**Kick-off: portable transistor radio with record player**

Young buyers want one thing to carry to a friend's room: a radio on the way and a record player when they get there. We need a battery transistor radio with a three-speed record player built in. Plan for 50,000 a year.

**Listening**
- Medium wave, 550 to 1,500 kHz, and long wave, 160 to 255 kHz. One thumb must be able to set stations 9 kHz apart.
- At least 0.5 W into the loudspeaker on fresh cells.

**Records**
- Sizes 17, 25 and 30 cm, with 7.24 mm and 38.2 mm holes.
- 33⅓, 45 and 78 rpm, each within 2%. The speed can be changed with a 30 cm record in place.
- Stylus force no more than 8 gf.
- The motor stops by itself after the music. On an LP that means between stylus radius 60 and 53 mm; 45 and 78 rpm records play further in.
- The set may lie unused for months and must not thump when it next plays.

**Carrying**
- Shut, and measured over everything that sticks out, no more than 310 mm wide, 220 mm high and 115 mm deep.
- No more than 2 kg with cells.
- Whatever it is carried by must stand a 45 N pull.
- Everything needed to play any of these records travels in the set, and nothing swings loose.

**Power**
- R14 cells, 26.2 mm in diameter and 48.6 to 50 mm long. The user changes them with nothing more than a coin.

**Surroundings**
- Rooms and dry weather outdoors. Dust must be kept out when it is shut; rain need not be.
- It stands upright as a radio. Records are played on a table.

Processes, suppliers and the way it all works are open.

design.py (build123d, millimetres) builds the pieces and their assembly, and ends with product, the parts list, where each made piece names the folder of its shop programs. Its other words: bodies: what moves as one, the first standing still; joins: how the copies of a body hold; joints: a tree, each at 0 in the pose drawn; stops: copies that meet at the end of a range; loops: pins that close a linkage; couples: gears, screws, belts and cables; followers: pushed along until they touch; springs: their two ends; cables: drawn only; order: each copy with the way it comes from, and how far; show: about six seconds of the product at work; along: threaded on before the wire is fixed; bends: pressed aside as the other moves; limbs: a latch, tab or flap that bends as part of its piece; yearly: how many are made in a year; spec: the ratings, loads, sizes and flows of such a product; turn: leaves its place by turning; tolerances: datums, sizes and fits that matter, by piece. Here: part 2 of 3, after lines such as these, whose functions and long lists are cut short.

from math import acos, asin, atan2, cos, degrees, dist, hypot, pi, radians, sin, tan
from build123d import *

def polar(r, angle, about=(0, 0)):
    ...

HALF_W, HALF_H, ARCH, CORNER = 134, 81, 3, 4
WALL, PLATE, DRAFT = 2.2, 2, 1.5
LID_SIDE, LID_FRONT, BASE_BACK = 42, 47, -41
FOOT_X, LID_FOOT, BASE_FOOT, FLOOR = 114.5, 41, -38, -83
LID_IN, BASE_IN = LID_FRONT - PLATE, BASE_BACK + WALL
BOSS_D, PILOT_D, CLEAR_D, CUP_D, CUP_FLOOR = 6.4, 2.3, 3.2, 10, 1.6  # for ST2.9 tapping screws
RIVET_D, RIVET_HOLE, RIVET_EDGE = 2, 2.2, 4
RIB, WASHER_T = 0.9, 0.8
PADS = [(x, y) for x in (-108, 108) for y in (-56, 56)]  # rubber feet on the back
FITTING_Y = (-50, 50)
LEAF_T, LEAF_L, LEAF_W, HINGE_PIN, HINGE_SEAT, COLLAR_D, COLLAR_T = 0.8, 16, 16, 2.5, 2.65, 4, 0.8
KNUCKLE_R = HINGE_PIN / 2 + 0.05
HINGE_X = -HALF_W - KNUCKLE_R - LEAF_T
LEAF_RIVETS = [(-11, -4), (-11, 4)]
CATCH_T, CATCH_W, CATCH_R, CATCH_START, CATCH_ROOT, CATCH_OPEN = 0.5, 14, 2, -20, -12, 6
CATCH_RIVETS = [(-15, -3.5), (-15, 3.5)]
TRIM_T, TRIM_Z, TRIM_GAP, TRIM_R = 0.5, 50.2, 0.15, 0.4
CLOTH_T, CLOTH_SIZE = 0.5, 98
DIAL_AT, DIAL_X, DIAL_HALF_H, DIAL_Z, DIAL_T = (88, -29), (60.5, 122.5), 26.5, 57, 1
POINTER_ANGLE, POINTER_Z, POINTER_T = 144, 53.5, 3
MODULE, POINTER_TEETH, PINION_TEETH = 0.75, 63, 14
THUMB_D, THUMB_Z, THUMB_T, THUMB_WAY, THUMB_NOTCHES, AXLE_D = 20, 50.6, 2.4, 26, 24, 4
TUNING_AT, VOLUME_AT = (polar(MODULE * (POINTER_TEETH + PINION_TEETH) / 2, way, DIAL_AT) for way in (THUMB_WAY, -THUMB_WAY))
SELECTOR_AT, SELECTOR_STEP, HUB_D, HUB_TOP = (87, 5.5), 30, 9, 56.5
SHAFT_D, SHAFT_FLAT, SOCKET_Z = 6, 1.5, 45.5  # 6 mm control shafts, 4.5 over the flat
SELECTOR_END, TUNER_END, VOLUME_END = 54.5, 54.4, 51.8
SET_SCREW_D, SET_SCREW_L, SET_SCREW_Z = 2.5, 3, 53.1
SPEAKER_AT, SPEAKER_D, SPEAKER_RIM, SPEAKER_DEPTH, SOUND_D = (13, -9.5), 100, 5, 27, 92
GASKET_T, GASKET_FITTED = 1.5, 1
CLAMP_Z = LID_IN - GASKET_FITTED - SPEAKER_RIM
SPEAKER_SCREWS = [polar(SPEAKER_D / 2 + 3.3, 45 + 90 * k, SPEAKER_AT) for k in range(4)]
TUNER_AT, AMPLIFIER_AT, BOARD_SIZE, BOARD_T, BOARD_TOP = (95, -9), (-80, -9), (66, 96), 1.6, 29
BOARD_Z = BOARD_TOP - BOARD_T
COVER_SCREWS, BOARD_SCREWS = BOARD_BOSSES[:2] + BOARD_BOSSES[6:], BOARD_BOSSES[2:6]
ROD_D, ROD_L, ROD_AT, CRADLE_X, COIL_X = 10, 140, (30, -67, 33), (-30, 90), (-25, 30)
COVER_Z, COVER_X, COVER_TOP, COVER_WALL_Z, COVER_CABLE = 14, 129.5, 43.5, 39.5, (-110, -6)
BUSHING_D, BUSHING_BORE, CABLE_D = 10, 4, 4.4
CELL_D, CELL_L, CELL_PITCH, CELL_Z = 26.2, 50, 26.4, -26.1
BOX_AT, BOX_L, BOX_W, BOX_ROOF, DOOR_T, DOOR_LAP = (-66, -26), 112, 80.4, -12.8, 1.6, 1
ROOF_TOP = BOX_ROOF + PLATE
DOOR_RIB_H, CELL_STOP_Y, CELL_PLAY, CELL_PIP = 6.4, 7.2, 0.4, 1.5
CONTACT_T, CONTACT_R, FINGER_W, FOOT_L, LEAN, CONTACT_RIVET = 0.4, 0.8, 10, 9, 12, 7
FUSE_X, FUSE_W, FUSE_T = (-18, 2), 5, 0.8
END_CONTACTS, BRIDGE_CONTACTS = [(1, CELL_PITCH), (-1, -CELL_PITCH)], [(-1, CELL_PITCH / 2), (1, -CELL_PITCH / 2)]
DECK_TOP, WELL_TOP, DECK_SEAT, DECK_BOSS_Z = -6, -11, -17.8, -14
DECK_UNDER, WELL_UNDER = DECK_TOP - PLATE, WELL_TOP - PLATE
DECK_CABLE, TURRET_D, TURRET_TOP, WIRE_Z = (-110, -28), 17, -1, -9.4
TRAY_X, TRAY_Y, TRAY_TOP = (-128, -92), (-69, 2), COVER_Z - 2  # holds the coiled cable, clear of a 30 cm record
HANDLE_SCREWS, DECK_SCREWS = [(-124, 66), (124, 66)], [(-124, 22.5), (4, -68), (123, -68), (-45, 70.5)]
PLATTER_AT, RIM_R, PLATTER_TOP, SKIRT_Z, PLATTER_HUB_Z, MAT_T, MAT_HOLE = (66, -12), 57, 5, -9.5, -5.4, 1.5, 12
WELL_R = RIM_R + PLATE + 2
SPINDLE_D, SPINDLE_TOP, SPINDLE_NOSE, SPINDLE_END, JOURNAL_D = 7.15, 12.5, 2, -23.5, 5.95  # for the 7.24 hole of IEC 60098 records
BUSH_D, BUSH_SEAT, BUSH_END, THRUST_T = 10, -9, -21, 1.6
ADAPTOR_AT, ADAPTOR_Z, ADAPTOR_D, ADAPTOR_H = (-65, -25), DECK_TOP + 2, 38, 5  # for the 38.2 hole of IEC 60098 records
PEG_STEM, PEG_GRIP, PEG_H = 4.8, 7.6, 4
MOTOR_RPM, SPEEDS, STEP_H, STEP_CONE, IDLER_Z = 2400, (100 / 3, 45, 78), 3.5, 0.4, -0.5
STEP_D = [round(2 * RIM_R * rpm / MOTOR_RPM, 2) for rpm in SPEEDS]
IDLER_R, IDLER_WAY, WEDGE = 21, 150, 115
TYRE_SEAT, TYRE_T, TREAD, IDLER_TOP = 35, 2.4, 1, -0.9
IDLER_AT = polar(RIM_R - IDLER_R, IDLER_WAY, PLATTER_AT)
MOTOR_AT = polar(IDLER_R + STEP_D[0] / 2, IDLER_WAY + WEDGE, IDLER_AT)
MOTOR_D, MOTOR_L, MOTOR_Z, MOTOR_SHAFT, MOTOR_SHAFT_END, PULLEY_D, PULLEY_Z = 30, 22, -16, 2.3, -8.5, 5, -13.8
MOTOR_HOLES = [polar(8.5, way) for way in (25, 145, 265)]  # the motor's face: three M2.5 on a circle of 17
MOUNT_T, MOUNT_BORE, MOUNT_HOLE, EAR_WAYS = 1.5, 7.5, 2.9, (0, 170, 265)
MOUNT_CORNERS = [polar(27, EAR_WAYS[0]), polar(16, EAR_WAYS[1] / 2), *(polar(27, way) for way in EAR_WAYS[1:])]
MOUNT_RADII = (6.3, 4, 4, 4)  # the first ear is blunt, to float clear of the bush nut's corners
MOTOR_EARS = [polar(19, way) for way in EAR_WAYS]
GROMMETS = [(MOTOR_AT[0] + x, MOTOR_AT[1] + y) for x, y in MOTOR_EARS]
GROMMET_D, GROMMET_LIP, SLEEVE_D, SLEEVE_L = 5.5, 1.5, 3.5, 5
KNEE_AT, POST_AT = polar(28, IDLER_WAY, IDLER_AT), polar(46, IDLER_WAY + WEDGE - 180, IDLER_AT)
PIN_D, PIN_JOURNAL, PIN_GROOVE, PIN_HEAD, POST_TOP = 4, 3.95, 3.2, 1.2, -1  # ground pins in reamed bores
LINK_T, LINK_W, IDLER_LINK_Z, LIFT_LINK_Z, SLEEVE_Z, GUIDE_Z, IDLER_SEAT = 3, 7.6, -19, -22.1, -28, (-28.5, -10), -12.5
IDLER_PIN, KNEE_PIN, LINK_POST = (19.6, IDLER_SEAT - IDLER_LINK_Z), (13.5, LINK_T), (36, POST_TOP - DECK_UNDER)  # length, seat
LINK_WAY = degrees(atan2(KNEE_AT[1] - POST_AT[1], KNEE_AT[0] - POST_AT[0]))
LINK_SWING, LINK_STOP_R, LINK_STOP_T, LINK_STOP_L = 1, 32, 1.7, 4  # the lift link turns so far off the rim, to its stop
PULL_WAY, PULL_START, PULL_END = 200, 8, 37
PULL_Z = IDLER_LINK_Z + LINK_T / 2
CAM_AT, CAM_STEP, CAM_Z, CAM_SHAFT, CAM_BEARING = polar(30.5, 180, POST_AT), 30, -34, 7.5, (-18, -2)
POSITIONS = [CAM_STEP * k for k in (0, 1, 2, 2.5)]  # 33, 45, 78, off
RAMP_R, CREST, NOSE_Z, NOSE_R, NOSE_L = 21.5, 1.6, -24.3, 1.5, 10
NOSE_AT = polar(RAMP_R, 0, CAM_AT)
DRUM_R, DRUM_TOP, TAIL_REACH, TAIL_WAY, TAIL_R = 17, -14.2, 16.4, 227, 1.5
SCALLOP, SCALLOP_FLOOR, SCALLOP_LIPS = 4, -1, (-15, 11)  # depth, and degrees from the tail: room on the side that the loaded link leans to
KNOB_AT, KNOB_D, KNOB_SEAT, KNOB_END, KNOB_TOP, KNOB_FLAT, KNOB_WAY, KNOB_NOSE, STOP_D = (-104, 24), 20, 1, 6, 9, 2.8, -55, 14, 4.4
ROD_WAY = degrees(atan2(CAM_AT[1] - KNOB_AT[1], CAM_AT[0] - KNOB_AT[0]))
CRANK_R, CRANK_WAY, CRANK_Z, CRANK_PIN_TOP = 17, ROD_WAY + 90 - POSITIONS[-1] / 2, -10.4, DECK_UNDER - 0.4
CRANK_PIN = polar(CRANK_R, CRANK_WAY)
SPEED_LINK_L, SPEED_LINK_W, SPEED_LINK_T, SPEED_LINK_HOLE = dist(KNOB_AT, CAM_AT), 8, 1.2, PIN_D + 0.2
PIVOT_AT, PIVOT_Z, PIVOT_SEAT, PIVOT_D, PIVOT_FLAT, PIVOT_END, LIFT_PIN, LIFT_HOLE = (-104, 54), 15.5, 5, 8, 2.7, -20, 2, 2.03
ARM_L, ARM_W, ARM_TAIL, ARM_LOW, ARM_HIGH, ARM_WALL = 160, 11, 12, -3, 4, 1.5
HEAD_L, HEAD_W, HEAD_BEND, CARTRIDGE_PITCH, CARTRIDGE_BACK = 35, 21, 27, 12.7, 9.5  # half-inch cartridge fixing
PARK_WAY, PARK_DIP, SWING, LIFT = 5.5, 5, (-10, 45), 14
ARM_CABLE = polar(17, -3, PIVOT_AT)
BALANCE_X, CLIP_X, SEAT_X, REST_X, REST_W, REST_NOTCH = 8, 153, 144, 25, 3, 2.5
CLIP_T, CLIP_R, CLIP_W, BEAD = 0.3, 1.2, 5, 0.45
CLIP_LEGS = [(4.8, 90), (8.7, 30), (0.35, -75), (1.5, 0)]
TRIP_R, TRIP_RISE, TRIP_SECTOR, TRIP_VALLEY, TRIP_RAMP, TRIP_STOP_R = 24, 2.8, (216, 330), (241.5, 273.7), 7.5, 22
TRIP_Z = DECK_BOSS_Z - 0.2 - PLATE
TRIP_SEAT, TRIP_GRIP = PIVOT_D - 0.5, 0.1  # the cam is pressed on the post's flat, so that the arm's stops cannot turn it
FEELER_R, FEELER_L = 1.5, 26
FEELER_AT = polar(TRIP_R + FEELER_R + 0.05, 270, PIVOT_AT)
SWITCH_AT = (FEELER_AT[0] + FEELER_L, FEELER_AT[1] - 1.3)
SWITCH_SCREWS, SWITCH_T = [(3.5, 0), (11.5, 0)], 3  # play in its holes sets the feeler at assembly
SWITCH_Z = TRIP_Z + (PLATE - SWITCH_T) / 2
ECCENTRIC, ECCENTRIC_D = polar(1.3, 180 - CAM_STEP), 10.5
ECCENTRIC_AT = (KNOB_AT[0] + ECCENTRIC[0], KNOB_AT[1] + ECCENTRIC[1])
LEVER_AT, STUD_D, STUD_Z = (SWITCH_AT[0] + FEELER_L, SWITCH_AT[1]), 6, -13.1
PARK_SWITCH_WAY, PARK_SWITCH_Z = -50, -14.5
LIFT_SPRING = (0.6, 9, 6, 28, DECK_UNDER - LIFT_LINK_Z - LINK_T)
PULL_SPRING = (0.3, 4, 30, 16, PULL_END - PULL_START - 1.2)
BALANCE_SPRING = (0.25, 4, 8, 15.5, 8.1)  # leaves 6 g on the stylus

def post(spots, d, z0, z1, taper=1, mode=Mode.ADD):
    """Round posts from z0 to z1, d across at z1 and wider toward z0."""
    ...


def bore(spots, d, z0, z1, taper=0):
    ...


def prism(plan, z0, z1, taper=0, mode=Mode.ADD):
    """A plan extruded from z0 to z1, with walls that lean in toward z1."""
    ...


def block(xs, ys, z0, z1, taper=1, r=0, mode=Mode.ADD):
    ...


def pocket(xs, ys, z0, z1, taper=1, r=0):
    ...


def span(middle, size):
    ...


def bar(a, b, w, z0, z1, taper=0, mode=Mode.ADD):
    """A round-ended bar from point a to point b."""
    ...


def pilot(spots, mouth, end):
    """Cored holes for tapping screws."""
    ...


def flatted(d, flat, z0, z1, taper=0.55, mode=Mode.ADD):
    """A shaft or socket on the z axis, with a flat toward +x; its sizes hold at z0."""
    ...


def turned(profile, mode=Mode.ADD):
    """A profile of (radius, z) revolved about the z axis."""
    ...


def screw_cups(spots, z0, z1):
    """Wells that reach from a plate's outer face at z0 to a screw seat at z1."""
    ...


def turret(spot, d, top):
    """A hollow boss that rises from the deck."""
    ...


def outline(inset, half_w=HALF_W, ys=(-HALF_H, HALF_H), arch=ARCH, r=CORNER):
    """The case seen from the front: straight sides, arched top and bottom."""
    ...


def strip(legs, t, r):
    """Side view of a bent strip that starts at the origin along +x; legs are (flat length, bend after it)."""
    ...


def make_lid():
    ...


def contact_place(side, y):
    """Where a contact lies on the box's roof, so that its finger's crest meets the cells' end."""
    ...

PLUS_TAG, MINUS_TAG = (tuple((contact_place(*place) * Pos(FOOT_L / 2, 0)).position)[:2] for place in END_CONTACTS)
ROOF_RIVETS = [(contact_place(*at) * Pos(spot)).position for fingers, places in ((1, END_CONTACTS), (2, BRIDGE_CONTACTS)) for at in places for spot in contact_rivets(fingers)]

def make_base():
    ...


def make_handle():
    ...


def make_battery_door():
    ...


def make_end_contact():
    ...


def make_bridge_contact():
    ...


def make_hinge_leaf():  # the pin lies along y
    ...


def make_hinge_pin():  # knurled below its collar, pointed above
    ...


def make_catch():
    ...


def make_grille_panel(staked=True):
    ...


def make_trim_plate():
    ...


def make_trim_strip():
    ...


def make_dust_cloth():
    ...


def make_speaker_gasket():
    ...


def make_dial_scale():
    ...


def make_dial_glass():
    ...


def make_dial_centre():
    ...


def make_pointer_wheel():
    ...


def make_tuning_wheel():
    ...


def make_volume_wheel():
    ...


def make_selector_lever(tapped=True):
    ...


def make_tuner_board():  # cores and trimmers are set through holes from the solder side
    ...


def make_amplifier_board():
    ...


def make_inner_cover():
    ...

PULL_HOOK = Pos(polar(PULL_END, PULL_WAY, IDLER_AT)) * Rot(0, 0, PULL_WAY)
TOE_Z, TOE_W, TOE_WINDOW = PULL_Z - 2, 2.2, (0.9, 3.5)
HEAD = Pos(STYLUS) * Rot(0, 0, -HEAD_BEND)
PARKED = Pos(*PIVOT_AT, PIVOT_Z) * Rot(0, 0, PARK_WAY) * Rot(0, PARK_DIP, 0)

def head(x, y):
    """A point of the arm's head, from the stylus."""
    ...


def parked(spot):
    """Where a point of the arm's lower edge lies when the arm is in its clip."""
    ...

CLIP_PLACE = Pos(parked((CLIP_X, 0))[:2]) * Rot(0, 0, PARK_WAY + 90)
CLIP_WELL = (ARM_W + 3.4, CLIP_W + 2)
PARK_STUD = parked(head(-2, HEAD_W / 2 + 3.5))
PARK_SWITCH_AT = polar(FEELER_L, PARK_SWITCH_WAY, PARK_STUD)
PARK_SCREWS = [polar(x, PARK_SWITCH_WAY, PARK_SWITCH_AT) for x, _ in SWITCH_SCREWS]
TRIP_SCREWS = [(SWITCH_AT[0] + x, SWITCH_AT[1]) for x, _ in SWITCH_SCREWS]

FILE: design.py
def make_deck():
    with BuildPart(mode=Mode.PRIVATE) as hook:
        with BuildSketch(Plane.XZ):
            Polygon((-1.3, DECK_UNDER), (-1.1, TOE_Z - 1.5), (2.2, TOE_Z - 1.5), (2.2, TOE_Z), (1.1, TOE_Z), (TOE_WINDOW[0], DECK_UNDER), align=None)
        extrude(amount=TOE_W, both=True)
        block((-5, 5), span(0, TOE_W), DECK_UNDER, TOE_Z - 1.5, 0.6, 0, Mode.INTERSECT)
    with BuildPart(mode=Mode.PRIVATE) as rest:  # outer rest: a buttressed blade that enters the notch under the arm
        bar((-1.5, 0), (1.5, 0), REST_W + 0.4, DECK_TOP, PIVOT_Z + ARM_LOW + REST_NOTCH, 0.55)
        fillet(rest.edges().group_by(Axis.Z)[-1], 0.6)
        bar((0, 0), (0, -8), PLATE, DECK_TOP, PIVOT_Z + ARM_LOW - 3, 0.55)
    with BuildPart(mode=Mode.PRIVATE) as tray:
        block(TRAY_X, TRAY_Y, DECK_TOP, TRAY_TOP, 0.6, 12)
        pocket(*((a + 1.5, b - 1.5) for a, b in (TRAY_X, TRAY_Y)), DECK_TOP, TRAY_TOP, -0.6, 10.5)
    with BuildPart() as deck:
        prism(outline(WALL + 0.6), DECK_UNDER, DECK_TOP)
        post([PLATTER_AT], 2 * (WELL_R + PLATE), DECK_UNDER, WELL_UNDER, 2)
        bore([PLATTER_AT], 2 * WELL_R, DECK_TOP, WELL_TOP, 2)
        screw_cups(HANDLE_SCREWS + DECK_SCREWS, DECK_TOP, DECK_SEAT)
        # seats of the spindle's bush, the motor and the idler's post
        post([PLATTER_AT], BUSH_D + 4, WELL_TOP, BUSH_SEAT)
        post([PLATTER_AT], BUSH_D + 5, WELL_UNDER, DECK_BOSS_Z)
        bore([PLATTER_AT], BUSH_D + 0.15, BUSH_SEAT, DECK_BOSS_Z)
        bore(GROMMETS, GROMMET_D, WELL_TOP, WELL_UNDER)
        bore([MOTOR_AT], 24, WELL_TOP, WELL_UNDER)
        bore([IDLER_AT], 15, WELL_TOP, WELL_UNDER)
        post([POST_AT], PIN_D + 5, DECK_TOP, POST_TOP)
        bore([POST_AT], PIN_D - 0.015, DECK_UNDER, POST_TOP)  # the knurled post is pressed in hot, like an insert
        bore([NOSE_AT], 4, DECK_TOP, DECK_UNDER)  # way to the height screw
        # stop beside the lift link, which takes the ramp's side push at every height
        way = LINK_WAY + LINK_SWING
        stop = polar((LINK_W + LINK_STOP_T) / 2 - 0.05, way + 90, polar(LINK_STOP_R, way, POST_AT))
        bar(stop, polar(LINK_STOP_L, way + 90, stop), LINK_STOP_T, WELL_UNDER, LIFT_LINK_Z - 2 * STEP_H, 0.55)
        # bearings of the speed cam and its knob, with the knob's stops and ticks
        for z0, z1 in zip((DECK_UNDER, DECK_TOP), CAM_BEARING):
            post([CAM_AT], CAM_SHAFT + 4, z0, z1)
        bore([CAM_AT], CAM_SHAFT + 0.15, *CAM_BEARING, 0.55)
        post([KNOB_AT], CAM_SHAFT + 4, DECK_TOP, KNOB_SEAT)
        bore([KNOB_AT], CAM_SHAFT + 0.15, DECK_UNDER, KNOB_SEAT, 0.55)
        beside = degrees(2 * asin((3 + STOP_D) / 4 / (KNOB_NOSE - 1)))
        post([polar(KNOB_NOSE - 1, KNOB_WAY + a, KNOB_AT) for a in (-beside, POSITIONS[-1] + beside)], STOP_D, DECK_TOP, DECK_TOP + 3, 0)
        for a in POSITIONS:
            bar(*(polar(KNOB_NOSE + r, KNOB_WAY + a, KNOB_AT) for r in (2.5, 5.5)), 1, DECK_TOP, DECK_TOP - 0.3, mode=Mode.SUBTRACT)
        with Locations(PULL_HOOK):  # hook for the idler's spring, with a window over its toe
            add(hook.part)
            pocket(TOE_WINDOW, span(0, TOE_W), DECK_TOP, DECK_UNDER, 0)
        # bearing, stops and rests of the arm
        post([PIVOT_AT], PIVOT_D + 4, DECK_TOP, PIVOT_SEAT)
        post([PIVOT_AT], PIVOT_D + 4, DECK_UNDER, DECK_BOSS_Z)
        bore([PIVOT_AT], PIVOT_D - 0.15, PIVOT_SEAT, DECK_BOSS_Z, 0.5)
        beside = degrees(asin(1.5 / TRIP_STOP_R))
        stops = [(TRIP_SECTOR[0] + SWING[0] - beside, -90), (TRIP_SECTOR[1] + SWING[1] + beside, 90)]
        for way, back in stops:
            bar(polar(TRIP_STOP_R, way, PIVOT_AT), polar(7, way + back, polar(TRIP_STOP_R, way, PIVOT_AT)), 3.1, DECK_UNDER, TRIP_Z, 0.55)
        for way in (stops[0][0], stops[1][0], 90):
            bar(polar(PIVOT_D / 2 + 1.5, way, PIVOT_AT), polar(TRIP_STOP_R - 1.5, way, PIVOT_AT), 1.6, DECK_UNDER, DECK_BOSS_Z + 0.5, 0.6)
        with Locations(Pos(polar(REST_X, PARK_WAY + SWING[1], PIVOT_AT)) * Rot(0, 0, PARK_WAY + SWING[1])):
            add(rest.part)
        bar(*(parked((SEAT_X, y))[:2] for y in span(0, ARM_W - 1)), 2, DECK_TOP, parked((SEAT_X + 1, 0))[2])
        with Locations(CLIP_PLACE):  # the clip stands in a well, far below the record
            block(*(span(0, size + 2 * CUP_FLOOR) for size in CLIP_WELL), DECK_UNDER, WELL_UNDER, 1, 2)
            pocket(*(span(0, size) for size in CLIP_WELL), DECK_TOP, WELL_TOP, 1, 0.6)
        bore([tuple(CLIP_PLACE.position)[:2]], RIVET_HOLE, WELL_TOP, WELL_UNDER)
        bar(*(parked(head(x, 0))[:2] for x in (-14, 0)), 11, DECK_TOP, DECK_UNDER, mode=Mode.SUBTRACT)  # room for the parked cartridge
        # pivot of the switch lever, and seat of the park switch
        post([LEVER_AT], STUD_D, DECK_UNDER, STUD_Z, 0.55)
        pilot([LEVER_AT], STUD_Z, DECK_TOP)
        post(PARK_SCREWS, BOSS_D - 0.6, DECK_UNDER, PARK_SWITCH_Z + SWITCH_T)
        pilot(PARK_SCREWS, PARK_SWITCH_Z + SWITCH_T, DECK_TOP)
        bore([PARK_STUD[:2]], 5, DECK_TOP, DECK_UNDER)
        # a stand that leaves finger room under the adaptor, ways for the leads, and the cable's tray
        turret(ADAPTOR_AT, 12, ADAPTOR_Z)
        bore([ADAPTOR_AT], PEG_STEM, ADAPTOR_Z, ADAPTOR_Z - PLATE)
        turret(DECK_CABLE, TURRET_D, TURRET_TOP)
        bore([DECK_CABLE], BUSHING_D, TURRET_TOP, TURRET_TOP - PLATE)
        bore([ARM_CABLE], 4, DECK_TOP, DECK_UNDER)
        add(tray.part)
    return deck.part


def make_platter():
    under = PLATTER_TOP - PLATE
    with BuildPart() as platter:
        post([(0, 0)], 2 * (RIM_R + PLATE) - 0.3, SKIRT_Z, PLATTER_TOP, 0.6)
        fillet(platter.edges().group_by(Axis.Z)[-1], 0.8)
        bore([(0, 0)], 2 * (RIM_R - (under - IDLER_Z) * tan(radians(0.6))), SKIRT_Z, under, 0.6)
        post([(0, 0)], SPINDLE_D + 4.4, under, PLATTER_HUB_Z)
        bore([(0, 0)], SPINDLE_D - 0.05, PLATTER_TOP, PLATTER_HUB_Z)
    return platter.part


def make_mat():
    with BuildPart() as mat:
        post([(0, 0)], 2 * RIM_R, 0, MAT_T, 0)
        bore([(0, 0)], MAT_HOLE, 0, MAT_T)
    return mat.part


def make_adaptor():
    with BuildPart() as adaptor:
        post([(0, 0)], ADAPTOR_D - 0.2, 0, ADAPTOR_H)
        chamfer(adaptor.edges().group_by(Axis.Z)[-1], 0.8)
        bore([(0, 0)], ADAPTOR_D - 3.6, 0, ADAPTOR_H - 1.6, 1)
        post([(0, 0)], SPINDLE_D + 3.2, ADAPTOR_H - 1.6, 0)
        bore([(0, 0)], SPINDLE_D + 0.15, 0, ADAPTOR_H)
    return adaptor.part


SPINDLE_GROOVE = (5, BUSH_END - 0.95, BUSH_END - 0.2)  # for a DIN 6799 clip: diameter, from, to


def make_spindle():
    top, journal, (groove, low, high) = SPINDLE_D / 2, JOURNAL_D / 2, SPINDLE_GROOVE
    with BuildPart() as spindle:
        turned([(0, SPINDLE_END), (journal - 0.3, SPINDLE_END), (journal, SPINDLE_END + 0.3), (journal, low), (groove / 2, low), (groove / 2, high), (journal, high),
                (journal, PLATTER_HUB_Z), (top, PLATTER_HUB_Z), (top, SPINDLE_TOP), (0, SPINDLE_TOP)])
        fillet(spindle.edges().group_by(Axis.Z)[-1], SPINDLE_NOSE)
    return spindle.part


# One step for each speed, with a cone between them: (radius, z) from the tip down
PULLEY_STEPS = [(d / 2, IDLER_Z - k * STEP_H + rise) for k, d in enumerate(STEP_D) for rise in span(0, STEP_CONE - STEP_H)]
PULLEY_SHOULDER, PULLEY_BORE, PULLEY_FLOOR = PULLEY_STEPS[-1][1] - 0.8, MOTOR_SHAFT - 0.02, MOTOR_SHAFT_END + 0.9


def make_pulley():
    with BuildPart() as pulley:
        turned([(0, PULLEY_STEPS[0][1]), *PULLEY_STEPS, (PULLEY_D / 2, PULLEY_SHOULDER), (PULLEY_D / 2, PULLEY_Z), (0, PULLEY_Z)])
        turned([(0, PULLEY_Z), (PULLEY_BORE / 2, PULLEY_Z), (PULLEY_BORE / 2, PULLEY_FLOOR), (0, PULLEY_FLOOR + 0.3 * PULLEY_BORE)], Mode.SUBTRACT)
    return pulley.part

def make_motor_plate():
    with BuildPart() as plate:
        with BuildSketch() as plan:
            Polygon(MOUNT_CORNERS, align=None)
            for corner, r in zip(MOUNT_CORNERS, MOUNT_RADII):
                fillet(plan.vertices().sort_by_distance(corner)[0], r)
        extrude(amount=MOUNT_T)
        bore([(0, 0)], MOUNT_BORE, 0, MOUNT_T)
        bore(MOTOR_HOLES + MOTOR_EARS, MOUNT_HOLE, 0, MOUNT_T)
    return plate.part


def make_idler_hub():
    low, high = span(IDLER_Z, TYRE_T)
    with BuildPart() as hub:
        post([(0, 0)], TYRE_SEAT, low, high, 0)
        post([(0, 0)], TYRE_SEAT + 2, low, low - 0.9, 0)
        bore([(0, 0)], TYRE_SEAT - 3.4, high, low + 0.6)
        post([(0, 0)], PIN_D + 3.4, low, IDLER_TOP, 0)
        post([(0, 0)], PIN_D + 3.4, low, IDLER_SEAT + 0.05, 0.6)
        bore([(0, 0)], PIN_D, IDLER_SEAT, IDLER_TOP)
    return hub.part


def make_idler_tyre():
    with BuildPart() as tyre:
        half = [(TYRE_SEAT / 2, TYRE_T / 2), (IDLER_R - 2.5, TYRE_T / 2), (IDLER_R, TREAD / 2)]
        turned([(r, IDLER_Z + z) for r, z in half] + [(r, IDLER_Z - z) for r, z in half[::-1]])
    return tyre.part


def make_idler_link():
    low, high = IDLER_LINK_Z, IDLER_LINK_Z + LINK_T
    elbow, tail = polar(DRUM_R + 6.5, TAIL_WAY, CAM_AT), polar(TAIL_REACH, TAIL_WAY, CAM_AT)
    eye = polar(PULL_START - 2, PULL_WAY, IDLER_AT)
    with BuildPart() as link:
        bar(IDLER_AT, KNEE_AT, LINK_W, low, high)
        bar(KNEE_AT, elbow, 4, low, high)
        bar(elbow, tail, 2 * TAIL_R, low, high)
        bar(IDLER_AT, eye, 4, PULL_Z - 0.7, high)
        post([IDLER_AT], PIN_D + 3.2, high, IDLER_SEAT)
        bore([IDLER_AT, KNEE_AT], PIN_D - 0.05, low, IDLER_SEAT)
        bore([eye], 1.5, low, high)
    return link.part


def make_lift_link():
    low, high = LIFT_LINK_Z, LIFT_LINK_Z + LINK_T
    with BuildPart() as link:
        bar(POST_AT, KNEE_AT, LINK_W, low, high)
        post([POST_AT], LIFT_SPRING[1] + 0.6, high, low, 0)  # seat of the lift spring
        post([POST_AT], PIN_D + 3, low, GUIDE_Z[0], 0.6)
        post([POST_AT], PIN_D + 3, high, GUIDE_Z[1], 0.6)
        post([KNEE_AT], PIN_D + 3, low, SLEEVE_Z)
        bar(POST_AT, NOSE_AT, 5, low, high)
        post([NOSE_AT], 6, high, low, 0)
        post([NOSE_AT], 5.9, high, high + LINK_T, 0.6)
        bore([NOSE_AT], 2.4, low, high + LINK_T)  # the height screw forms its own thread
        bore([POST_AT], PIN_D, *GUIDE_Z)
        bore([KNEE_AT], PIN_D, SLEEVE_Z, high)
    return link.part


def pin_groove(length):
    return (length - 1.45, length - 0.8)


def make_pin(length, seat, grooved=True):  # knurled under its head, ground beyond
    knurl, r, (low, high) = PIN_D / 2, PIN_JOURNAL / 2, pin_groove(length)
    groove = [(r, low), (PIN_GROOVE / 2, low), (PIN_GROOVE / 2, high), (r, high)] if grooved else []
    with BuildPart() as pin:
        turned([(0, -PIN_HEAD), (knurl + 1, -PIN_HEAD), (knurl + 1, 0), (knurl, 0), (knurl, seat), (r, seat), *groove, (r, length - 0.2), (r - 0.2, length), (0, length)])
        fillet(pin.edges().group_by(Axis.Z)[0], 0.3)
    return pin.part


def make_link_post():
    return make_pin(*LINK_POST, grooved=False)


def make_idler_pin():
    return make_pin(*IDLER_PIN)


def make_knee_pin():
    return make_pin(*KNEE_PIN)


def make_speed_cam():
    floor, shoulder, end = CAM_Z + PLATE, CAM_BEARING[0] - 0.2, CAM_BEARING[1]
    flank = CAM_STEP * CREST / (STEP_H + 2 * CREST)  # degrees from a notch to the next crest
    notch = NOSE_Z + NOSE_R - NOSE_R * hypot(1, CREST / (RAMP_R * radians(flank)))
    ramp = [(flank, notch + CREST)] + [(-way - a, notch - STEP_H * min(k, 2) + rise) for k, way in enumerate(POSITIONS) for a, rise in ((0, 0), (flank, CREST))]
    with BuildPart() as cam:
        # greased ramp that sets the idler's height; it slopes everywhere, so that the lift spring drives it into a notch
        ribs = [Rot(90, 0, 0) * Rot(0, a, 0) * Face(Wire.make_polygon([(DRUM_R, floor), (RAMP_R + 4, floor), (RAMP_R + 4, z), (DRUM_R, z)])) for a, z in ramp]
        loft(ribs, ruled=True)
        post([(0, 0)], 2 * RAMP_R + 2, CAM_Z, NOSE_Z + CREST, 0.6, Mode.INTERSECT)
        bore([(0, 0)], 2 * RAMP_R - 2.2, NOSE_Z + CREST, floor, 0.6)
        post([(0, 0)], 2 * RAMP_R + 2.4, CAM_Z, floor, 0)
        # drum that holds the idler clear, with a scallop at each speed
        with BuildSketch(mode=Mode.PRIVATE) as plan:
            Circle(DRUM_R + 0.1)
            for k, d in enumerate(STEP_D):
                way, depth = TAIL_WAY - k * CAM_STEP, SCALLOP - 0.87 * (d - STEP_D[0]) / 2
                lips = [polar(DRUM_R + 0.2, way + a) for a in SCALLOP_LIPS]
                Polygon(polar(DRUM_R - depth, way + SCALLOP_FLOOR), lips[0], polar(DRUM_R + 3, way), lips[1], align=None, mode=Mode.SUBTRACT)
        with BuildSketch(mode=Mode.PRIVATE) as hollow:
            add(plan.sketch)
            offset(amount=-PLATE, kind=Kind.INTERSECTION)
        prism(plan.sketch, floor, DRUM_TOP, 0.6)
        prism(hollow.sketch, floor, DRUM_TOP, -0.6, Mode.SUBTRACT)
        post([(0, 0)], CAM_SHAFT + 3.5, floor, shoulder)
        post([(0, 0)], CAM_SHAFT, shoulder, end, 0.55)
        bore([(0, 0)], CAM_SHAFT - 1.5, CAM_Z, shoulder - 2, 1)
        pilot([(0, 0)], end, shoulder - 2)
        # pin for the speed link, on a hollow pillar
        post([CRANK_PIN], PIN_D + 3.4, floor, CRANK_Z, 0.6)
        bore([CRANK_PIN], PIN_D, CAM_Z, CRANK_Z - PLATE, 0.6)
        post([CRANK_PIN], PIN_D, CRANK_Z, CRANK_PIN_TOP, 0)
    return cam.part


def make_speed_crank():
    shoulder = DECK_UNDER - 0.1
    with BuildPart() as crank:
        post([(0, 0)], ECCENTRIC_D + 3.4, CRANK_Z - PLATE, CRANK_Z, 0)
        bar((0, 0), CRANK_PIN, SPEED_LINK_W, CRANK_Z - PLATE, CRANK_Z)
        post([CRANK_PIN], PIN_D, CRANK_Z, CRANK_PIN_TOP, 0)
        post([ECCENTRIC], ECCENTRIC_D, CRANK_Z, shoulder, 0)
        post([(0, 0)], CAM_SHAFT, shoulder, KNOB_SEAT, 0.55)
        flatted(CAM_SHAFT - 0.2, KNOB_FLAT, KNOB_SEAT, KNOB_END)
        bore([(0, 0)], CAM_SHAFT - 3, CRANK_Z - PLATE, DECK_TOP, 1)
        pilot([(0, 0)], KNOB_END, DECK_TOP)
    return crank.part


def make_speed_link():
    with BuildPart() as link:
        bar((0, 0), (SPEED_LINK_L, 0), SPEED_LINK_W, 0, SPEED_LINK_T)
        bore([(0, 0), (SPEED_LINK_L, 0)], SPEED_LINK_HOLE, 0, SPEED_LINK_T)
    return link.part


def make_speed_knob():
    low, seat = DECK_TOP + 0.4, KNOB_SEAT + 0.1
    with BuildPart() as knob:
        post([(0, 0)], KNOB_D - 0.5, low, KNOB_TOP)
        bore([polar(KNOB_D / 2 + 1, KNOB_WAY + 30 * k) for k in range(1, 12)], 3.2, KNOB_TOP, low, 1)
        bar((0, 0), polar(KNOB_NOSE - 1, KNOB_WAY), 3, low, KNOB_TOP, 0.6)
        bore([(0, 0)], KNOB_D - 4.8, low, KNOB_END, 1)
        post([(0, 0)], CAM_SHAFT + 3.2, KNOB_END, seat)
        flatted(CAM_SHAFT - 0.1, KNOB_FLAT + 0.05, seat, KNOB_END, mode=Mode.SUBTRACT)
        bore([(0, 0)], KNOB_D - 5, KNOB_TOP, KNOB_END + CUP_FLOOR)
        bore([(0, 0)], CLEAR_D, KNOB_END, KNOB_TOP)
    return knob.part


def make_switch_lever():
    low, high = CRANK_Z + 0.1, DECK_UNDER - 0.1
    slot = [polar(0.6, way, ECCENTRIC_AT) for way in (0, 180)]
    with BuildPart() as lever:
        bar(LEVER_AT, SWITCH_AT, STUD_D + 3.6, low, high)
        bar(SWITCH_AT, ECCENTRIC_AT, STUD_D + 1, low, high)
        bar(*slot, ECCENTRIC_D + 4.4, low, high)
        bar(*slot, ECCENTRIC_D + 0.15, low, high, mode=Mode.SUBTRACT)
        post([LEVER_AT], STUD_D + 3.2, low, STUD_Z + 0.15)
        bore([LEVER_AT], STUD_D + 0.15, high, STUD_Z, 0.55)
        post(TRIP_SCREWS, BOSS_D - 0.6, low, SWITCH_Z + SWITCH_T)
        pilot(TRIP_SCREWS, SWITCH_Z + SWITCH_T, high)
    return lever.part


CARTRIDGE_SCREWS = [(-CARTRIDGE_BACK, y) for y in span(0, CARTRIDGE_PITCH)]
ARM_ROOF = ARM_HIGH - ARM_WALL


def arm_plan(inset):
    half, mitre = ARM_W / 2, ARM_W / 2 * tan(radians(HEAD_BEND / 2))
    with BuildSketch(mode=Mode.PRIVATE) as plan:
        Polygon((-ARM_TAIL, -half), (ARM_L - mitre, -half), head(-23, -HEAD_W / 2), head(6, -HEAD_W / 2), head(6, HEAD_W / 2), head(-23, HEAD_W / 2), (ARM_L + mitre, half), (-ARM_TAIL, half), align=None)
        fillet(plan.vertices(), 2.5)
        offset(amount=-inset)
    return plan.sketch


def make_pickup_arm(reamed=True):  # about its lift pin
    with BuildPart() as arm:
        prism(arm_plan(0), ARM_LOW, ARM_HIGH, 1)
        fillet(arm.edges().group_by(Axis.Z)[-1], 0.8)
        prism(arm_plan(ARM_WALL), ARM_LOW, ARM_ROOF, 1, Mode.SUBTRACT)
        bar(head(-2, HEAD_W / 2 + 0.8), head(-2, HEAD_W / 2 + 5), 4, ARM_LOW, ARM_LOW + ARM_WALL)  # finger lift
        post([(BALANCE_X, 0)], 3, ARM_ROOF, ARM_ROOF - 2)  # seat of the balance spring
        block(span(REST_X, ARM_WALL), span(0, ARM_W - ARM_WALL), ARM_ROOF, ARM_LOW, 0.6)  # web, notched for the outer rest
        pocket(span(REST_X, 2 * ARM_WALL), span(0, REST_W + 0.6), ARM_LOW, ARM_LOW + REST_NOTCH, 2)
        with BuildSketch(Plane.YZ.offset(CLIP_X)):  # beads that the clip snaps over
            half = ARM_W / 2
            Polygon((half - 0.5, ARM_LOW), (half + BEAD, ARM_LOW), (half + BEAD, ARM_LOW + 0.2), (half - 0.5, ARM_LOW + 1.8), align=None)
            mirror(about=Plane.YZ)
        extrude(amount=CLIP_W / 2 + 1, both=True)
        for x, y in CARTRIDGE_SCREWS:  # slots to set the overhang
            bar(head(x - 1, y), head(x + 1, y), 2.9, ARM_ROOF, ARM_HIGH, mode=Mode.SUBTRACT)
        if reamed:
            with BuildSketch(Plane.XZ):
                Circle(LIFT_HOLE / 2)
            extrude(amount=ARM_W, both=True, mode=Mode.SUBTRACT)
    return arm.part


SHELF_Z, POST_CORE_Z = PIVOT_SEAT + 0.1 + 2 * PLATE, PIVOT_END + 12


def make_arm_post():
    low = PIVOT_SEAT + 0.1
    with BuildPart() as pivot:
        post([(0, 0)], PIVOT_D + 4, low, SHELF_Z, 0)
        bar((1 - ARM_TAIL, 0), (BALANCE_X, 0), 6, low, SHELF_Z)
        raised = radians(LIFT - PARK_DIP)  # the arm's tail comes down on this stop
        block((-ARM_TAIL - 1, 0), span(0, 3), SHELF_Z, PIVOT_Z + ARM_LOW * cos(raised) - ARM_TAIL * sin(raised), 0)
        post([(BALANCE_X, 0)], 3, SHELF_Z, SHELF_Z + 2)  # seat of the balance spring
        block(span(0, 5.6), span(0, ARM_W - 2 * ARM_WALL - 0.4), SHELF_Z, PIVOT_Z + 1.9, 0.6)
        post([(0, 0)], PIVOT_D - 0.35, low, DECK_BOSS_Z - 0.2, 0.5)
        flatted(TRIP_SEAT, PIVOT_FLAT, DECK_BOSS_Z - 0.2, PIVOT_END)
        chamfer(pivot.edges().group_by(Axis.Z)[0], 0.4)
        pilot([(0, 0)], PIVOT_END, POST_CORE_Z)
        bore([(0, 0)], 2.8, PIVOT_Z + 1.9, POST_CORE_Z, 0.55)
        with BuildSketch(Plane.XZ):
            with Locations((0, PIVOT_Z)):
                Circle(LIFT_PIN / 2 - 0.025)
        extrude(amount=ARM_W, both=True, mode=Mode.SUBTRACT)
    return pivot.part


def make_trip_cam():
    start, end, low, high = (a - PARK_WAY for a in TRIP_SECTOR + TRIP_VALLEY)
    arc = lambda r, a, b: ThreePointArc(polar(r, a), polar(r, (a + b) / 2), polar(r, b))
    with BuildPart() as cam:
        with BuildSketch(Plane.XY.offset(TRIP_Z)):
            with BuildLine():
                outer, valley, inner = arc(TRIP_R + TRIP_RISE, start, low - TRIP_RAMP), arc(TRIP_R, low, high), arc(TRIP_R + TRIP_RISE, high + TRIP_RAMP, end)
                Line(outer @ 1, valley @ 0)
                Line(valley @ 1, inner @ 0)
                Polyline(inner @ 1, (0, 0), outer @ 0)
            make_face()
            Circle(PIVOT_D / 2 + 2)
        extrude(amount=PLATE)
        post([(0, 0)], PIVOT_D + 3, TRIP_Z, PIVOT_END - CUP_FLOOR)
        flatted(TRIP_SEAT - TRIP_GRIP, PIVOT_FLAT - TRIP_GRIP / 2, TRIP_Z + PLATE, PIVOT_END, mode=Mode.SUBTRACT)
        bore([(0, 0)], CLEAR_D, PIVOT_END, PIVOT_END - CUP_FLOOR)
    return cam.part


def make_arm_clip():
    with BuildPart() as clip:
        extrude(strip(CLIP_LEGS, CLIP_T, CLIP_R), CLIP_W / 2, both=True)
        mirror(about=Plane.YZ)
        bore([(0, 0)], RIVET_HOLE, 0, CLIP_T)
    return clip.part


def make_spring(wire, outer, coils, free, fitted):
    with BuildPart() as spring:
        post([(0, 0)], outer, 0, fitted, 0)
        bore([(0, 0)], outer - 2 * wire, 0, fitted)
    return spring.part


# Bought parts

def revolved(*profile):
    with BuildPart() as part:
        turned(profile)
    return part.part


def ring(inside, outside, t):
    return revolved((inside / 2, 0), (outside / 2, 0), (outside / 2, t), (inside / 2, t))


def make_tapping_screw(length):
    return revolved((0, -length), (0.3, -length), (1.45, 2.3 - length), (1.45, 0), (2.75, 0), (2.75, 1.4), (1.8, 2.4), (0, 2.4))


def make_machine_screw(length):
    return revolved((0, -length), (0.95, -length), (1.25, 0.3 - length), (1.25, 0), (2.5, 0), (2.5, 0.95), (1.45, 2.1), (0, 2.1))


def make_rivet(grip):
    head = [(1.75, 0), (1.4, 0.6), (0.8, 1.05), (0, 1.2)]
    return revolved(*[(r, -grip - z) for r, z in head[::-1]], (RIVET_D / 2, -grip), (RIVET_D / 2, 0), *head)


def make_circlip(groove, outside, t):
    with BuildPart() as clip:
        add(ring(groove, outside, t))
        pocket((0, outside), span(0, 0.8 * groove), 0, t, 0)
    return clip.part


def make_grommet(hole, inside, lip):
    r = hole / 2
    return revolved((inside / 2, -lip), (r + 1, -lip), (r + 1, 0), (r, 0), (r, PLATE), (r + 1, PLATE), (r + 1, PLATE + lip), (inside / 2, PLATE + lip))


def make_strain_relief():  # its head's bearing face at z = 0
    r, bore_r = BUSHING_D / 2, BUSHING_BORE / 2
    return revolved((bore_r, 2.5), (r + 1.2, 2.5), (r + 1.2, 0), (r, 0), (r, -PLATE), (r + 0.4, -PLATE), (r - 0.5, -PLATE - 3.5), (bore_r, -PLATE - 3.5))


def make_bush():
    with BuildPart() as bush:
        with BuildSketch(Plane.XY.offset(BUSH_SEAT)):
            RegularPolygon(6.5, 6, major_radius=False)
        extrude(amount=2)
        post([(0, 0)], BUSH_D, BUSH_SEAT, BUSH_END, 0)
        bore([(0, 0)], 6, BUSH_SEAT + 2, BUSH_END)
    return bush.part


def make_speaker():
    r = SPEAKER_D / 2
    return revolved((0, -8), (7, -9), (10, -12), (r - 6, -1), (r - 4, 0), (r, 0), (r, -SPEAKER_RIM), (r - 5, -SPEAKER_RIM), (21, -17), (21, -SPEAKER_DEPTH), (0, -SPEAKER_DEPTH))


def make_aerial():
    with BuildPart() as aerial:
        post([(0, 0)], ROD_D, *span(0, ROD_L), 0)
        for x in COIL_X:
            post([(0, 0)], ROD_D + 3, *span(x, 28), 0)
    return aerial.part


def make_control(size, height, square=False):
    """The body of a switch, capacitor or volume control that stands on the board."""
    with BuildPart() as body:
        block(span(0, size), span(0, size), 0, height, 0, 2) if square else post([(0, 0)], size, 0, height, 0)
        post([(0, 0)], SHAFT_D + 3, height, height + 3, 0)
        bore([(0, 0)], SHAFT_D + 0.1, height + 3, 2)
    return body.part


def make_control_shaft(end):
    with BuildPart() as shaft:
        post([(0, 0)], SHAFT_D, BOARD_TOP + 2, SOCKET_Z, 0)
        flatted(SHAFT_D, SHAFT_FLAT, SOCKET_Z, end, 0)
    return shaft.part


def make_motor():
    with BuildPart() as motor:
        post([(0, 0)], MOTOR_D, 0, -MOTOR_L, 0)
        post([(0, 0)], MOUNT_BORE - 1, 0, MOUNT_T, 0)
        bore(MOTOR_HOLES, 2.5, 0, -3.5)
        bore([(0, 0)], MOTOR_SHAFT + 0.06, MOUNT_T, -20)
    return motor.part


def make_nut(d, flats, t, collar=0):
    with BuildPart() as nut:
        with BuildSketch():
            RegularPolygon(flats / 2, 6, major_radius=False)
        extrude(amount=t)
        if collar:
            post([(0, 0)], flats - 1, t, t + collar, 25)
        bore([(0, 0)], d, 0, t + collar)
    return nut.part


def make_height_screw():  # its rounded tip at z = 0
    with BuildPart() as screw:
        post([(0, 0)], 2 * NOSE_R, NOSE_R, NOSE_L, 0)
        with Locations((0, 0, NOSE_R)):
            Sphere(NOSE_R)
    return screw.part


def make_fuse():
    with BuildPart() as fuse:
        block(FUSE_X, span(0, FUSE_W), 0, FUSE_T, 0)
    return fuse.part


def make_cartridge():  # its fixing face at z = 0, the stylus on the z axis
    with BuildPart() as cartridge:
        block((-22, 3), span(0, 9), 0, -7, 0, 1)
        bar(*CARTRIDGE_SCREWS, 4.6, 0, -3.5)
        bore(CARTRIDGE_SCREWS, 2.5, 0, -3.5)
        post([(0, 0)], 0.2, -7, -9.7, 12)
    return cartridge.part


def make_leaf_switch():
    with BuildPart() as body:
        block((0, 15), span(0, 7), 0, SWITCH_T, 0, 0.5)
        bore(SWITCH_SCREWS, CLEAR_D, 0, SWITCH_T)
    return body.part


def make_switch_blade():
    with BuildPart() as blade:
        block((-FEELER_L, 0), span(0, 0.3), 0, SWITCH_T, 0)
        post([(-FEELER_L, FEELER_AT[1] - SWITCH_AT[1])], 2 * FEELER_R, 0, SWITCH_T, 0)
    return blade.part

def make_park_blade():
    middle, top = SWITCH_T / 2, PARK_STUD[2] - PARK_SWITCH_Z
    with BuildPart() as blade:
        block((-FEELER_L - 2, 0), span(0, 4), *span(middle, 0.3), 0)
        post([(-FEELER_L, 0)], 2 * FEELER_R, middle, top, 0)
        fillet(blade.edges().group_by(Axis.Z)[-1], FEELER_R - 0.1)
    return blade.part


# Places in the set as it stands

UP = Pos(0, 0, -FLOOR) * Rot(90, 0, 0)
FLIP = Rot(180, 0, 0)


def put(spot=(0, 0), z=0, turn=0):
    return UP * Pos(*spot, z) * Rot(0, 0, turn)


BASE_LEAVES = [put((HINGE_X, y)) * Rot(0, -90 - DRAFT, 0) for y in FITTING_Y]
LID_LEAVES = [put((HINGE_X, y)) * FLIP * Rot(0, -90 - DRAFT, 0) for y in FITTING_Y]
CATCHES = [put((HALF_W, y)) * Rot(0, 90 - DRAFT, 0) for y in FITTING_Y]
ARM, PARK_SWITCH = UP * PARKED, put(PARK_SWITCH_AT, PARK_SWITCH_Z, PARK_SWITCH_WAY)
KNOB_PIN, CAM_PIN = (polar(CRANK_R, CRANK_WAY, about) for about in (KNOB_AT, CAM_AT))
PINION_ANGLE = THUMB_WAY + 180 + (180 - POINTER_TEETH * (POINTER_ANGLE - THUMB_WAY)) / PINION_TEETH

if __name__ == "__main__":
    leaf, catch, end_contact, bridge_contact = make_hinge_leaf(), make_catch(), make_end_contact(), make_bridge_contact()
    short_screw, switch_screw, screw, long_screw = map(make_tapping_screw, (6.5, 8, 9.5, 13))
    motor_screw, cartridge_screw, mount_screw = map(make_machine_screw, (4, 5, 10))
    hinge_rivet, catch_rivet, contact_rivet, clip_rivet = map(make_rivet, (WALL + LEAF_T, WALL + CATCH_T, PLATE + CONTACT_T, PLATE + CLIP_T))
    hinge_pin, leaf_switch, foot = make_hinge_pin(), make_leaf_switch(), revolved((0, -2), (4.2, -2), (5, 0), (0, 0))
    set_screw = revolved((0, -SET_SCREW_L), (0.95, -SET_SCREW_L), (SET_SCREW_D / 2, 0.3 - SET_SCREW_L), (SET_SCREW_D / 2, 0), (0, 0))
    cell = revolved((0, 0), (CELL_D / 2, 0), (CELL_D / 2, CELL_L - CELL_PIP), (3.5, CELL_L - CELL_PIP), (3.5, CELL_L), (0, CELL_L))
    washer, small_clip = ring(CLEAR_D, 9, WASHER_T), make_circlip(PIN_GROOVE, 7, 0.6)
    grommet, bushing = make_grommet(GROMMET_D, SLEEVE_D, GROMMET_LIP), make_strain_relief()
    rubber_peg = revolved((0, -1.5), (1.5, -1.5), (3.2, 0), (PEG_STEM / 2, 0), (PEG_STEM / 2, PLATE), (PEG_GRIP / 2, PLATE), (PEG_GRIP / 2, PLATE + PEG_H - 1), (3, PLATE + PEG_H), (0, PLATE + PEG_H))
    sleeve = revolved((1.3, 0), (SLEEVE_D / 2, 0), (SLEEVE_D / 2, SLEEVE_L - 0.5), (3.5, SLEEVE_L - 0.5), (3.5, SLEEVE_L), (1.3, SLEEVE_L))
    nut, height_screw = make_nut(2.5, 5, 2, 0.75), make_height_screw()
    rod = lambda d, length: revolved((0, 0), (d / 2, 0), (d / 2, length), (0, length))
    assembly = Compound(children=[
        put() * make_base(),  # Base-1
        put() * make_handle(),  # Handle-1
        put(BOX_AT, BASE_BACK) * make_battery_door(),  # Battery door-1
        *[put(spot, BASE_BACK) * foot for spot in PADS],  # Rubber foot
        *[UP * contact_place(*at) * end_contact for at in END_CONTACTS],  # End contact
        *[UP * contact_place(*at) * bridge_contact for at in BRIDGE_CONTACTS],  # Bridge contact
        *[put((p.X, p.Y), ROOF_TOP + CONTACT_T) * contact_rivet for p in ROOF_RIVETS],  # Contact rivet
        put(PLUS_TAG, ROOF_TOP + CONTACT_T) * make_fuse(),  # Fuse-1
        *[put((BOX_AT[0], BOX_AT[1] + row * CELL_PITCH), CELL_Z, 180 * (row + 1)) * Rot(0, 90, 0) * Pos(0, 0, z) * cell for row in (-1, 0, 1) for z in (-CELL_L, 0)],  # Cell
        *[place * leaf for place in BASE_LEAVES + LID_LEAVES],  # Hinge leaf
        *[place * Pos(*spot, -KNUCKLE_R) * hinge_rivet for place in BASE_LEAVES + LID_LEAVES for spot in LEAF_RIVETS],  # Hinge rivet
        *[put((HINGE_X, y)) * Rot(-90, 0, 0) * hinge_pin for y in FITTING_Y],  # Hinge pin
        put() * make_lid(),  # Lid-1
        *[place * catch for place in CATCHES],  # Catch
        *[place * Pos(*spot, CATCH_T) * catch_rivet for place in CATCHES for spot in CATCH_RIVETS],  # Catch rivet
        put() * make_grille_panel(),  # Grille panel-1
        put(z=TRIM_Z) * make_trim_plate(),  # Trim plate-1
        put(z=TRIM_Z) * make_trim_strip(),  # Trim strip-1
        put(SPEAKER_AT, LID_FRONT - CLOTH_T) * make_dust_cloth(),  # Dust cloth-1
        put(DIAL_AT, DIAL_Z) * make_dial_scale(),  # Dial scale-1
        put(DIAL_AT, DIAL_Z) * make_dial_centre(),  # Dial centre-1
        put(DIAL_AT, DIAL_Z + DIAL_T) * make_dial_glass(),  # Dial glass-1
        put(DIAL_AT, 0, POINTER_ANGLE) * make_pointer_wheel(),  # Pointer wheel-1
        put(TUNING_AT, 0, PINION_ANGLE) * make_tuning_wheel(),  # Tuning wheel-1
        put(VOLUME_AT) * make_volume_wheel(),  # Volume wheel-1
        put(SELECTOR_AT, 0, 90 + SELECTOR_STEP) * make_selector_lever(),  # Selector lever-1
        put(SELECTOR_AT, SET_SCREW_Z, SELECTOR_STEP) * Rot(0, 90, 0) * Pos(0, 0, SHAFT_FLAT + SET_SCREW_L) * set_screw,  # Set screw-1
        put(SPEAKER_AT, LID_IN) * FLIP * make_speaker_gasket(),  # Speaker gasket-1
        put(SPEAKER_AT, LID_IN - GASKET_FITTED) * make_speaker(),  # Speaker-1
        *[put(spot, CLAMP_Z) * FLIP * washer for spot in SPEAKER_SCREWS],  # Speaker washer
        *[put(spot, CLAMP_Z - WASHER_T) * FLIP * short_screw for spot in SPEAKER_SCREWS],  # Speaker screw
        put(TUNER_AT, BOARD_Z) * make_tuner_board(),  # Tuner board-1
        put(AMPLIFIER_AT, BOARD_Z) * make_amplifier_board(),  # Amplifier board-1
        *[put(spot, BOARD_Z) * FLIP * screw for spot in BOARD_SCREWS],  # Board screw
        put(SELECTOR_AT, BOARD_TOP) * make_control(26, 12),  # Selector switch-1
        put(SELECTOR_AT, 0, SELECTOR_STEP) * make_control_shaft(SELECTOR_END),  # Selector shaft-1
        put(DIAL_AT, BOARD_TOP) * make_control(20, 12, True),  # Tuning capacitor-1
        put(DIAL_AT, 0, POINTER_ANGLE) * make_control_shaft(TUNER_END),  # Capacitor shaft-1
        put(VOLUME_AT, BOARD_TOP) * make_control(16, 12),  # Volume control-1
        put(VOLUME_AT) * make_control_shaft(VOLUME_END),  # Volume shaft-1
        UP * Pos(ROD_AT) * Rot(0, 90, 0) * make_aerial(),  # Aerial-1
        put() * make_inner_cover(),  # Inner cover-1
        *[put(spot, BOARD_Z - CUP_FLOOR) * FLIP * screw for spot in COVER_SCREWS],  # Cover screw
        *[place * bushing for place in (put(COVER_CABLE, COVER_Z) * FLIP, put(DECK_CABLE, TURRET_TOP))],  # Cable grommet
        put() * make_deck(),  # Deck-1
        *[put(spot, DECK_SEAT + CUP_FLOOR) * long_screw for spot in HANDLE_SCREWS + DECK_SCREWS],  # Deck screw
        put(ADAPTOR_AT, ADAPTOR_Z - PLATE) * rubber_peg,  # Adaptor peg-1
        put(ADAPTOR_AT, ADAPTOR_Z) * make_adaptor(),  # Adaptor-1
        put(PLATTER_AT) * make_bush(),  # Bush-1
        put(PLATTER_AT, DECK_BOSS_Z, 45) * FLIP * make_nut(BUSH_D, 16, 5),  # Bush nut-1
        put(PLATTER_AT, PLATTER_HUB_Z - THRUST_T) * ring(6.4, 12, THRUST_T),  # Thrust washer-1
        put(PLATTER_AT) * make_spindle(),  # Spindle-1
        put(PLATTER_AT, SPINDLE_GROOVE[1] + 0.025, 90) * make_circlip(SPINDLE_GROOVE[0], 11, 0.7),  # Spindle clip-1
        put(PLATTER_AT) * make_platter(),  # Platter-1
        put(PLATTER_AT, PLATTER_TOP) * make_mat(),  # Mat-1
        put(MOTOR_AT, MOTOR_Z) * make_motor(),  # Motor-1
        put(MOTOR_AT, MOTOR_Z - 20) * rod(MOTOR_SHAFT, MOTOR_SHAFT_END - MOTOR_Z + 20),  # Motor shaft-1
        put(MOTOR_AT) * make_pulley(),  # Pulley-1
        *[put(spot, WELL_UNDER) * grommet for spot in GROMMETS],  # Motor grommet
        put(MOTOR_AT, MOTOR_Z) * make_motor_plate(),  # Motor plate-1
        *[put(MOTOR_AT, MOTOR_Z + MOUNT_T) * Pos(spot) * motor_screw for spot in MOTOR_HOLES],  # Motor screw
        *[put(spot, MOTOR_Z + MOUNT_T) * sleeve for spot in GROMMETS],  # Motor sleeve
        *[put(spot, MOTOR_Z + MOUNT_T + SLEEVE_L) * mount_screw for spot in GROMMETS],  # Mount screw
        *[put(spot, MOTOR_Z, way + 30) * FLIP * nut for spot, way in zip(GROMMETS, EAR_WAYS)],  # Mount nut
        put(IDLER_AT) * make_idler_hub(),  # Idler hub-1
        put(IDLER_AT) * make_idler_tyre(),  # Idler tyre-1
        put() * make_idler_link(),  # Idler link-1
        put() * make_lift_link(),  # Lift link-1
        put(IDLER_AT, IDLER_LINK_Z) * make_idler_pin(),  # Idler pin-1
        put(KNEE_AT, IDLER_LINK_Z + LINK_T) * FLIP * make_knee_pin(),  # Knee pin-1
        put(IDLER_AT, IDLER_LINK_Z + pin_groove(IDLER_PIN[0])[0] + 0.025) * small_clip,  # Pin clip-1
        put(KNEE_AT, IDLER_LINK_Z + LINK_T - pin_groove(KNEE_PIN[0])[0] - 0.025) * FLIP * small_clip,  # Pin clip-2
        put(POST_AT, POST_TOP) * FLIP * make_link_post(),  # Link post-1
        put(NOSE_AT, NOSE_Z) * height_screw,  # Height screw-1
        put(POST_AT, LIFT_LINK_Z + LINK_T) * make_spring(*LIFT_SPRING),  # Lift spring-1
        put(polar(PULL_START, PULL_WAY, IDLER_AT), PULL_Z, PULL_WAY) * Rot(0, 90, 0) * make_spring(*PULL_SPRING),  # Idler spring-1
        put(CAM_AT) * make_speed_cam(),  # Speed cam-1
        put(CAM_AT, CAM_BEARING[1]) * washer,  # Pivot washer-1
        put(CAM_AT, CAM_BEARING[1] + WASHER_T) * screw,  # Cam screw-1
        put(KNOB_PIN, CRANK_Z + 0.05, ROD_WAY) * make_speed_link(),  # Speed link-1
        put(KNOB_AT) * make_speed_crank(),  # Speed crank-1
        put(KNOB_AT) * make_speed_knob(),  # Speed knob-1
        put(KNOB_AT, KNOB_END + CUP_FLOOR) * screw,  # Knob screw-1
        put() * make_switch_lever(),  # Switch lever-1
        put(LEVER_AT, STUD_Z) * FLIP * washer,  # Pivot washer-2
        put(LEVER_AT, STUD_Z - WASHER_T) * FLIP * short_screw,  # Lever screw-1
        put(PIVOT_AT, 0, PARK_WAY) * make_arm_post(),  # Arm post-1
        put(PIVOT_AT, 0, PARK_WAY) * make_trip_cam(),  # Trip cam-1
        put(PIVOT_AT, PIVOT_END - CUP_FLOOR) * FLIP * screw,  # Trip screw-1
        ARM * Rot(90, 0, 0) * Pos(0, 0, -6) * rod(LIFT_PIN, 12),  # Lift pin-1
        put(polar(BALANCE_X, PARK_WAY, PIVOT_AT), SHELF_Z) * make_spring(*BALANCE_SPRING),  # Balance spring-1
        ARM * make_pickup_arm(),  # Pickup arm-1
        ARM * HEAD * Pos(0, 0, ARM_ROOF) * make_cartridge(),  # Cartridge-1
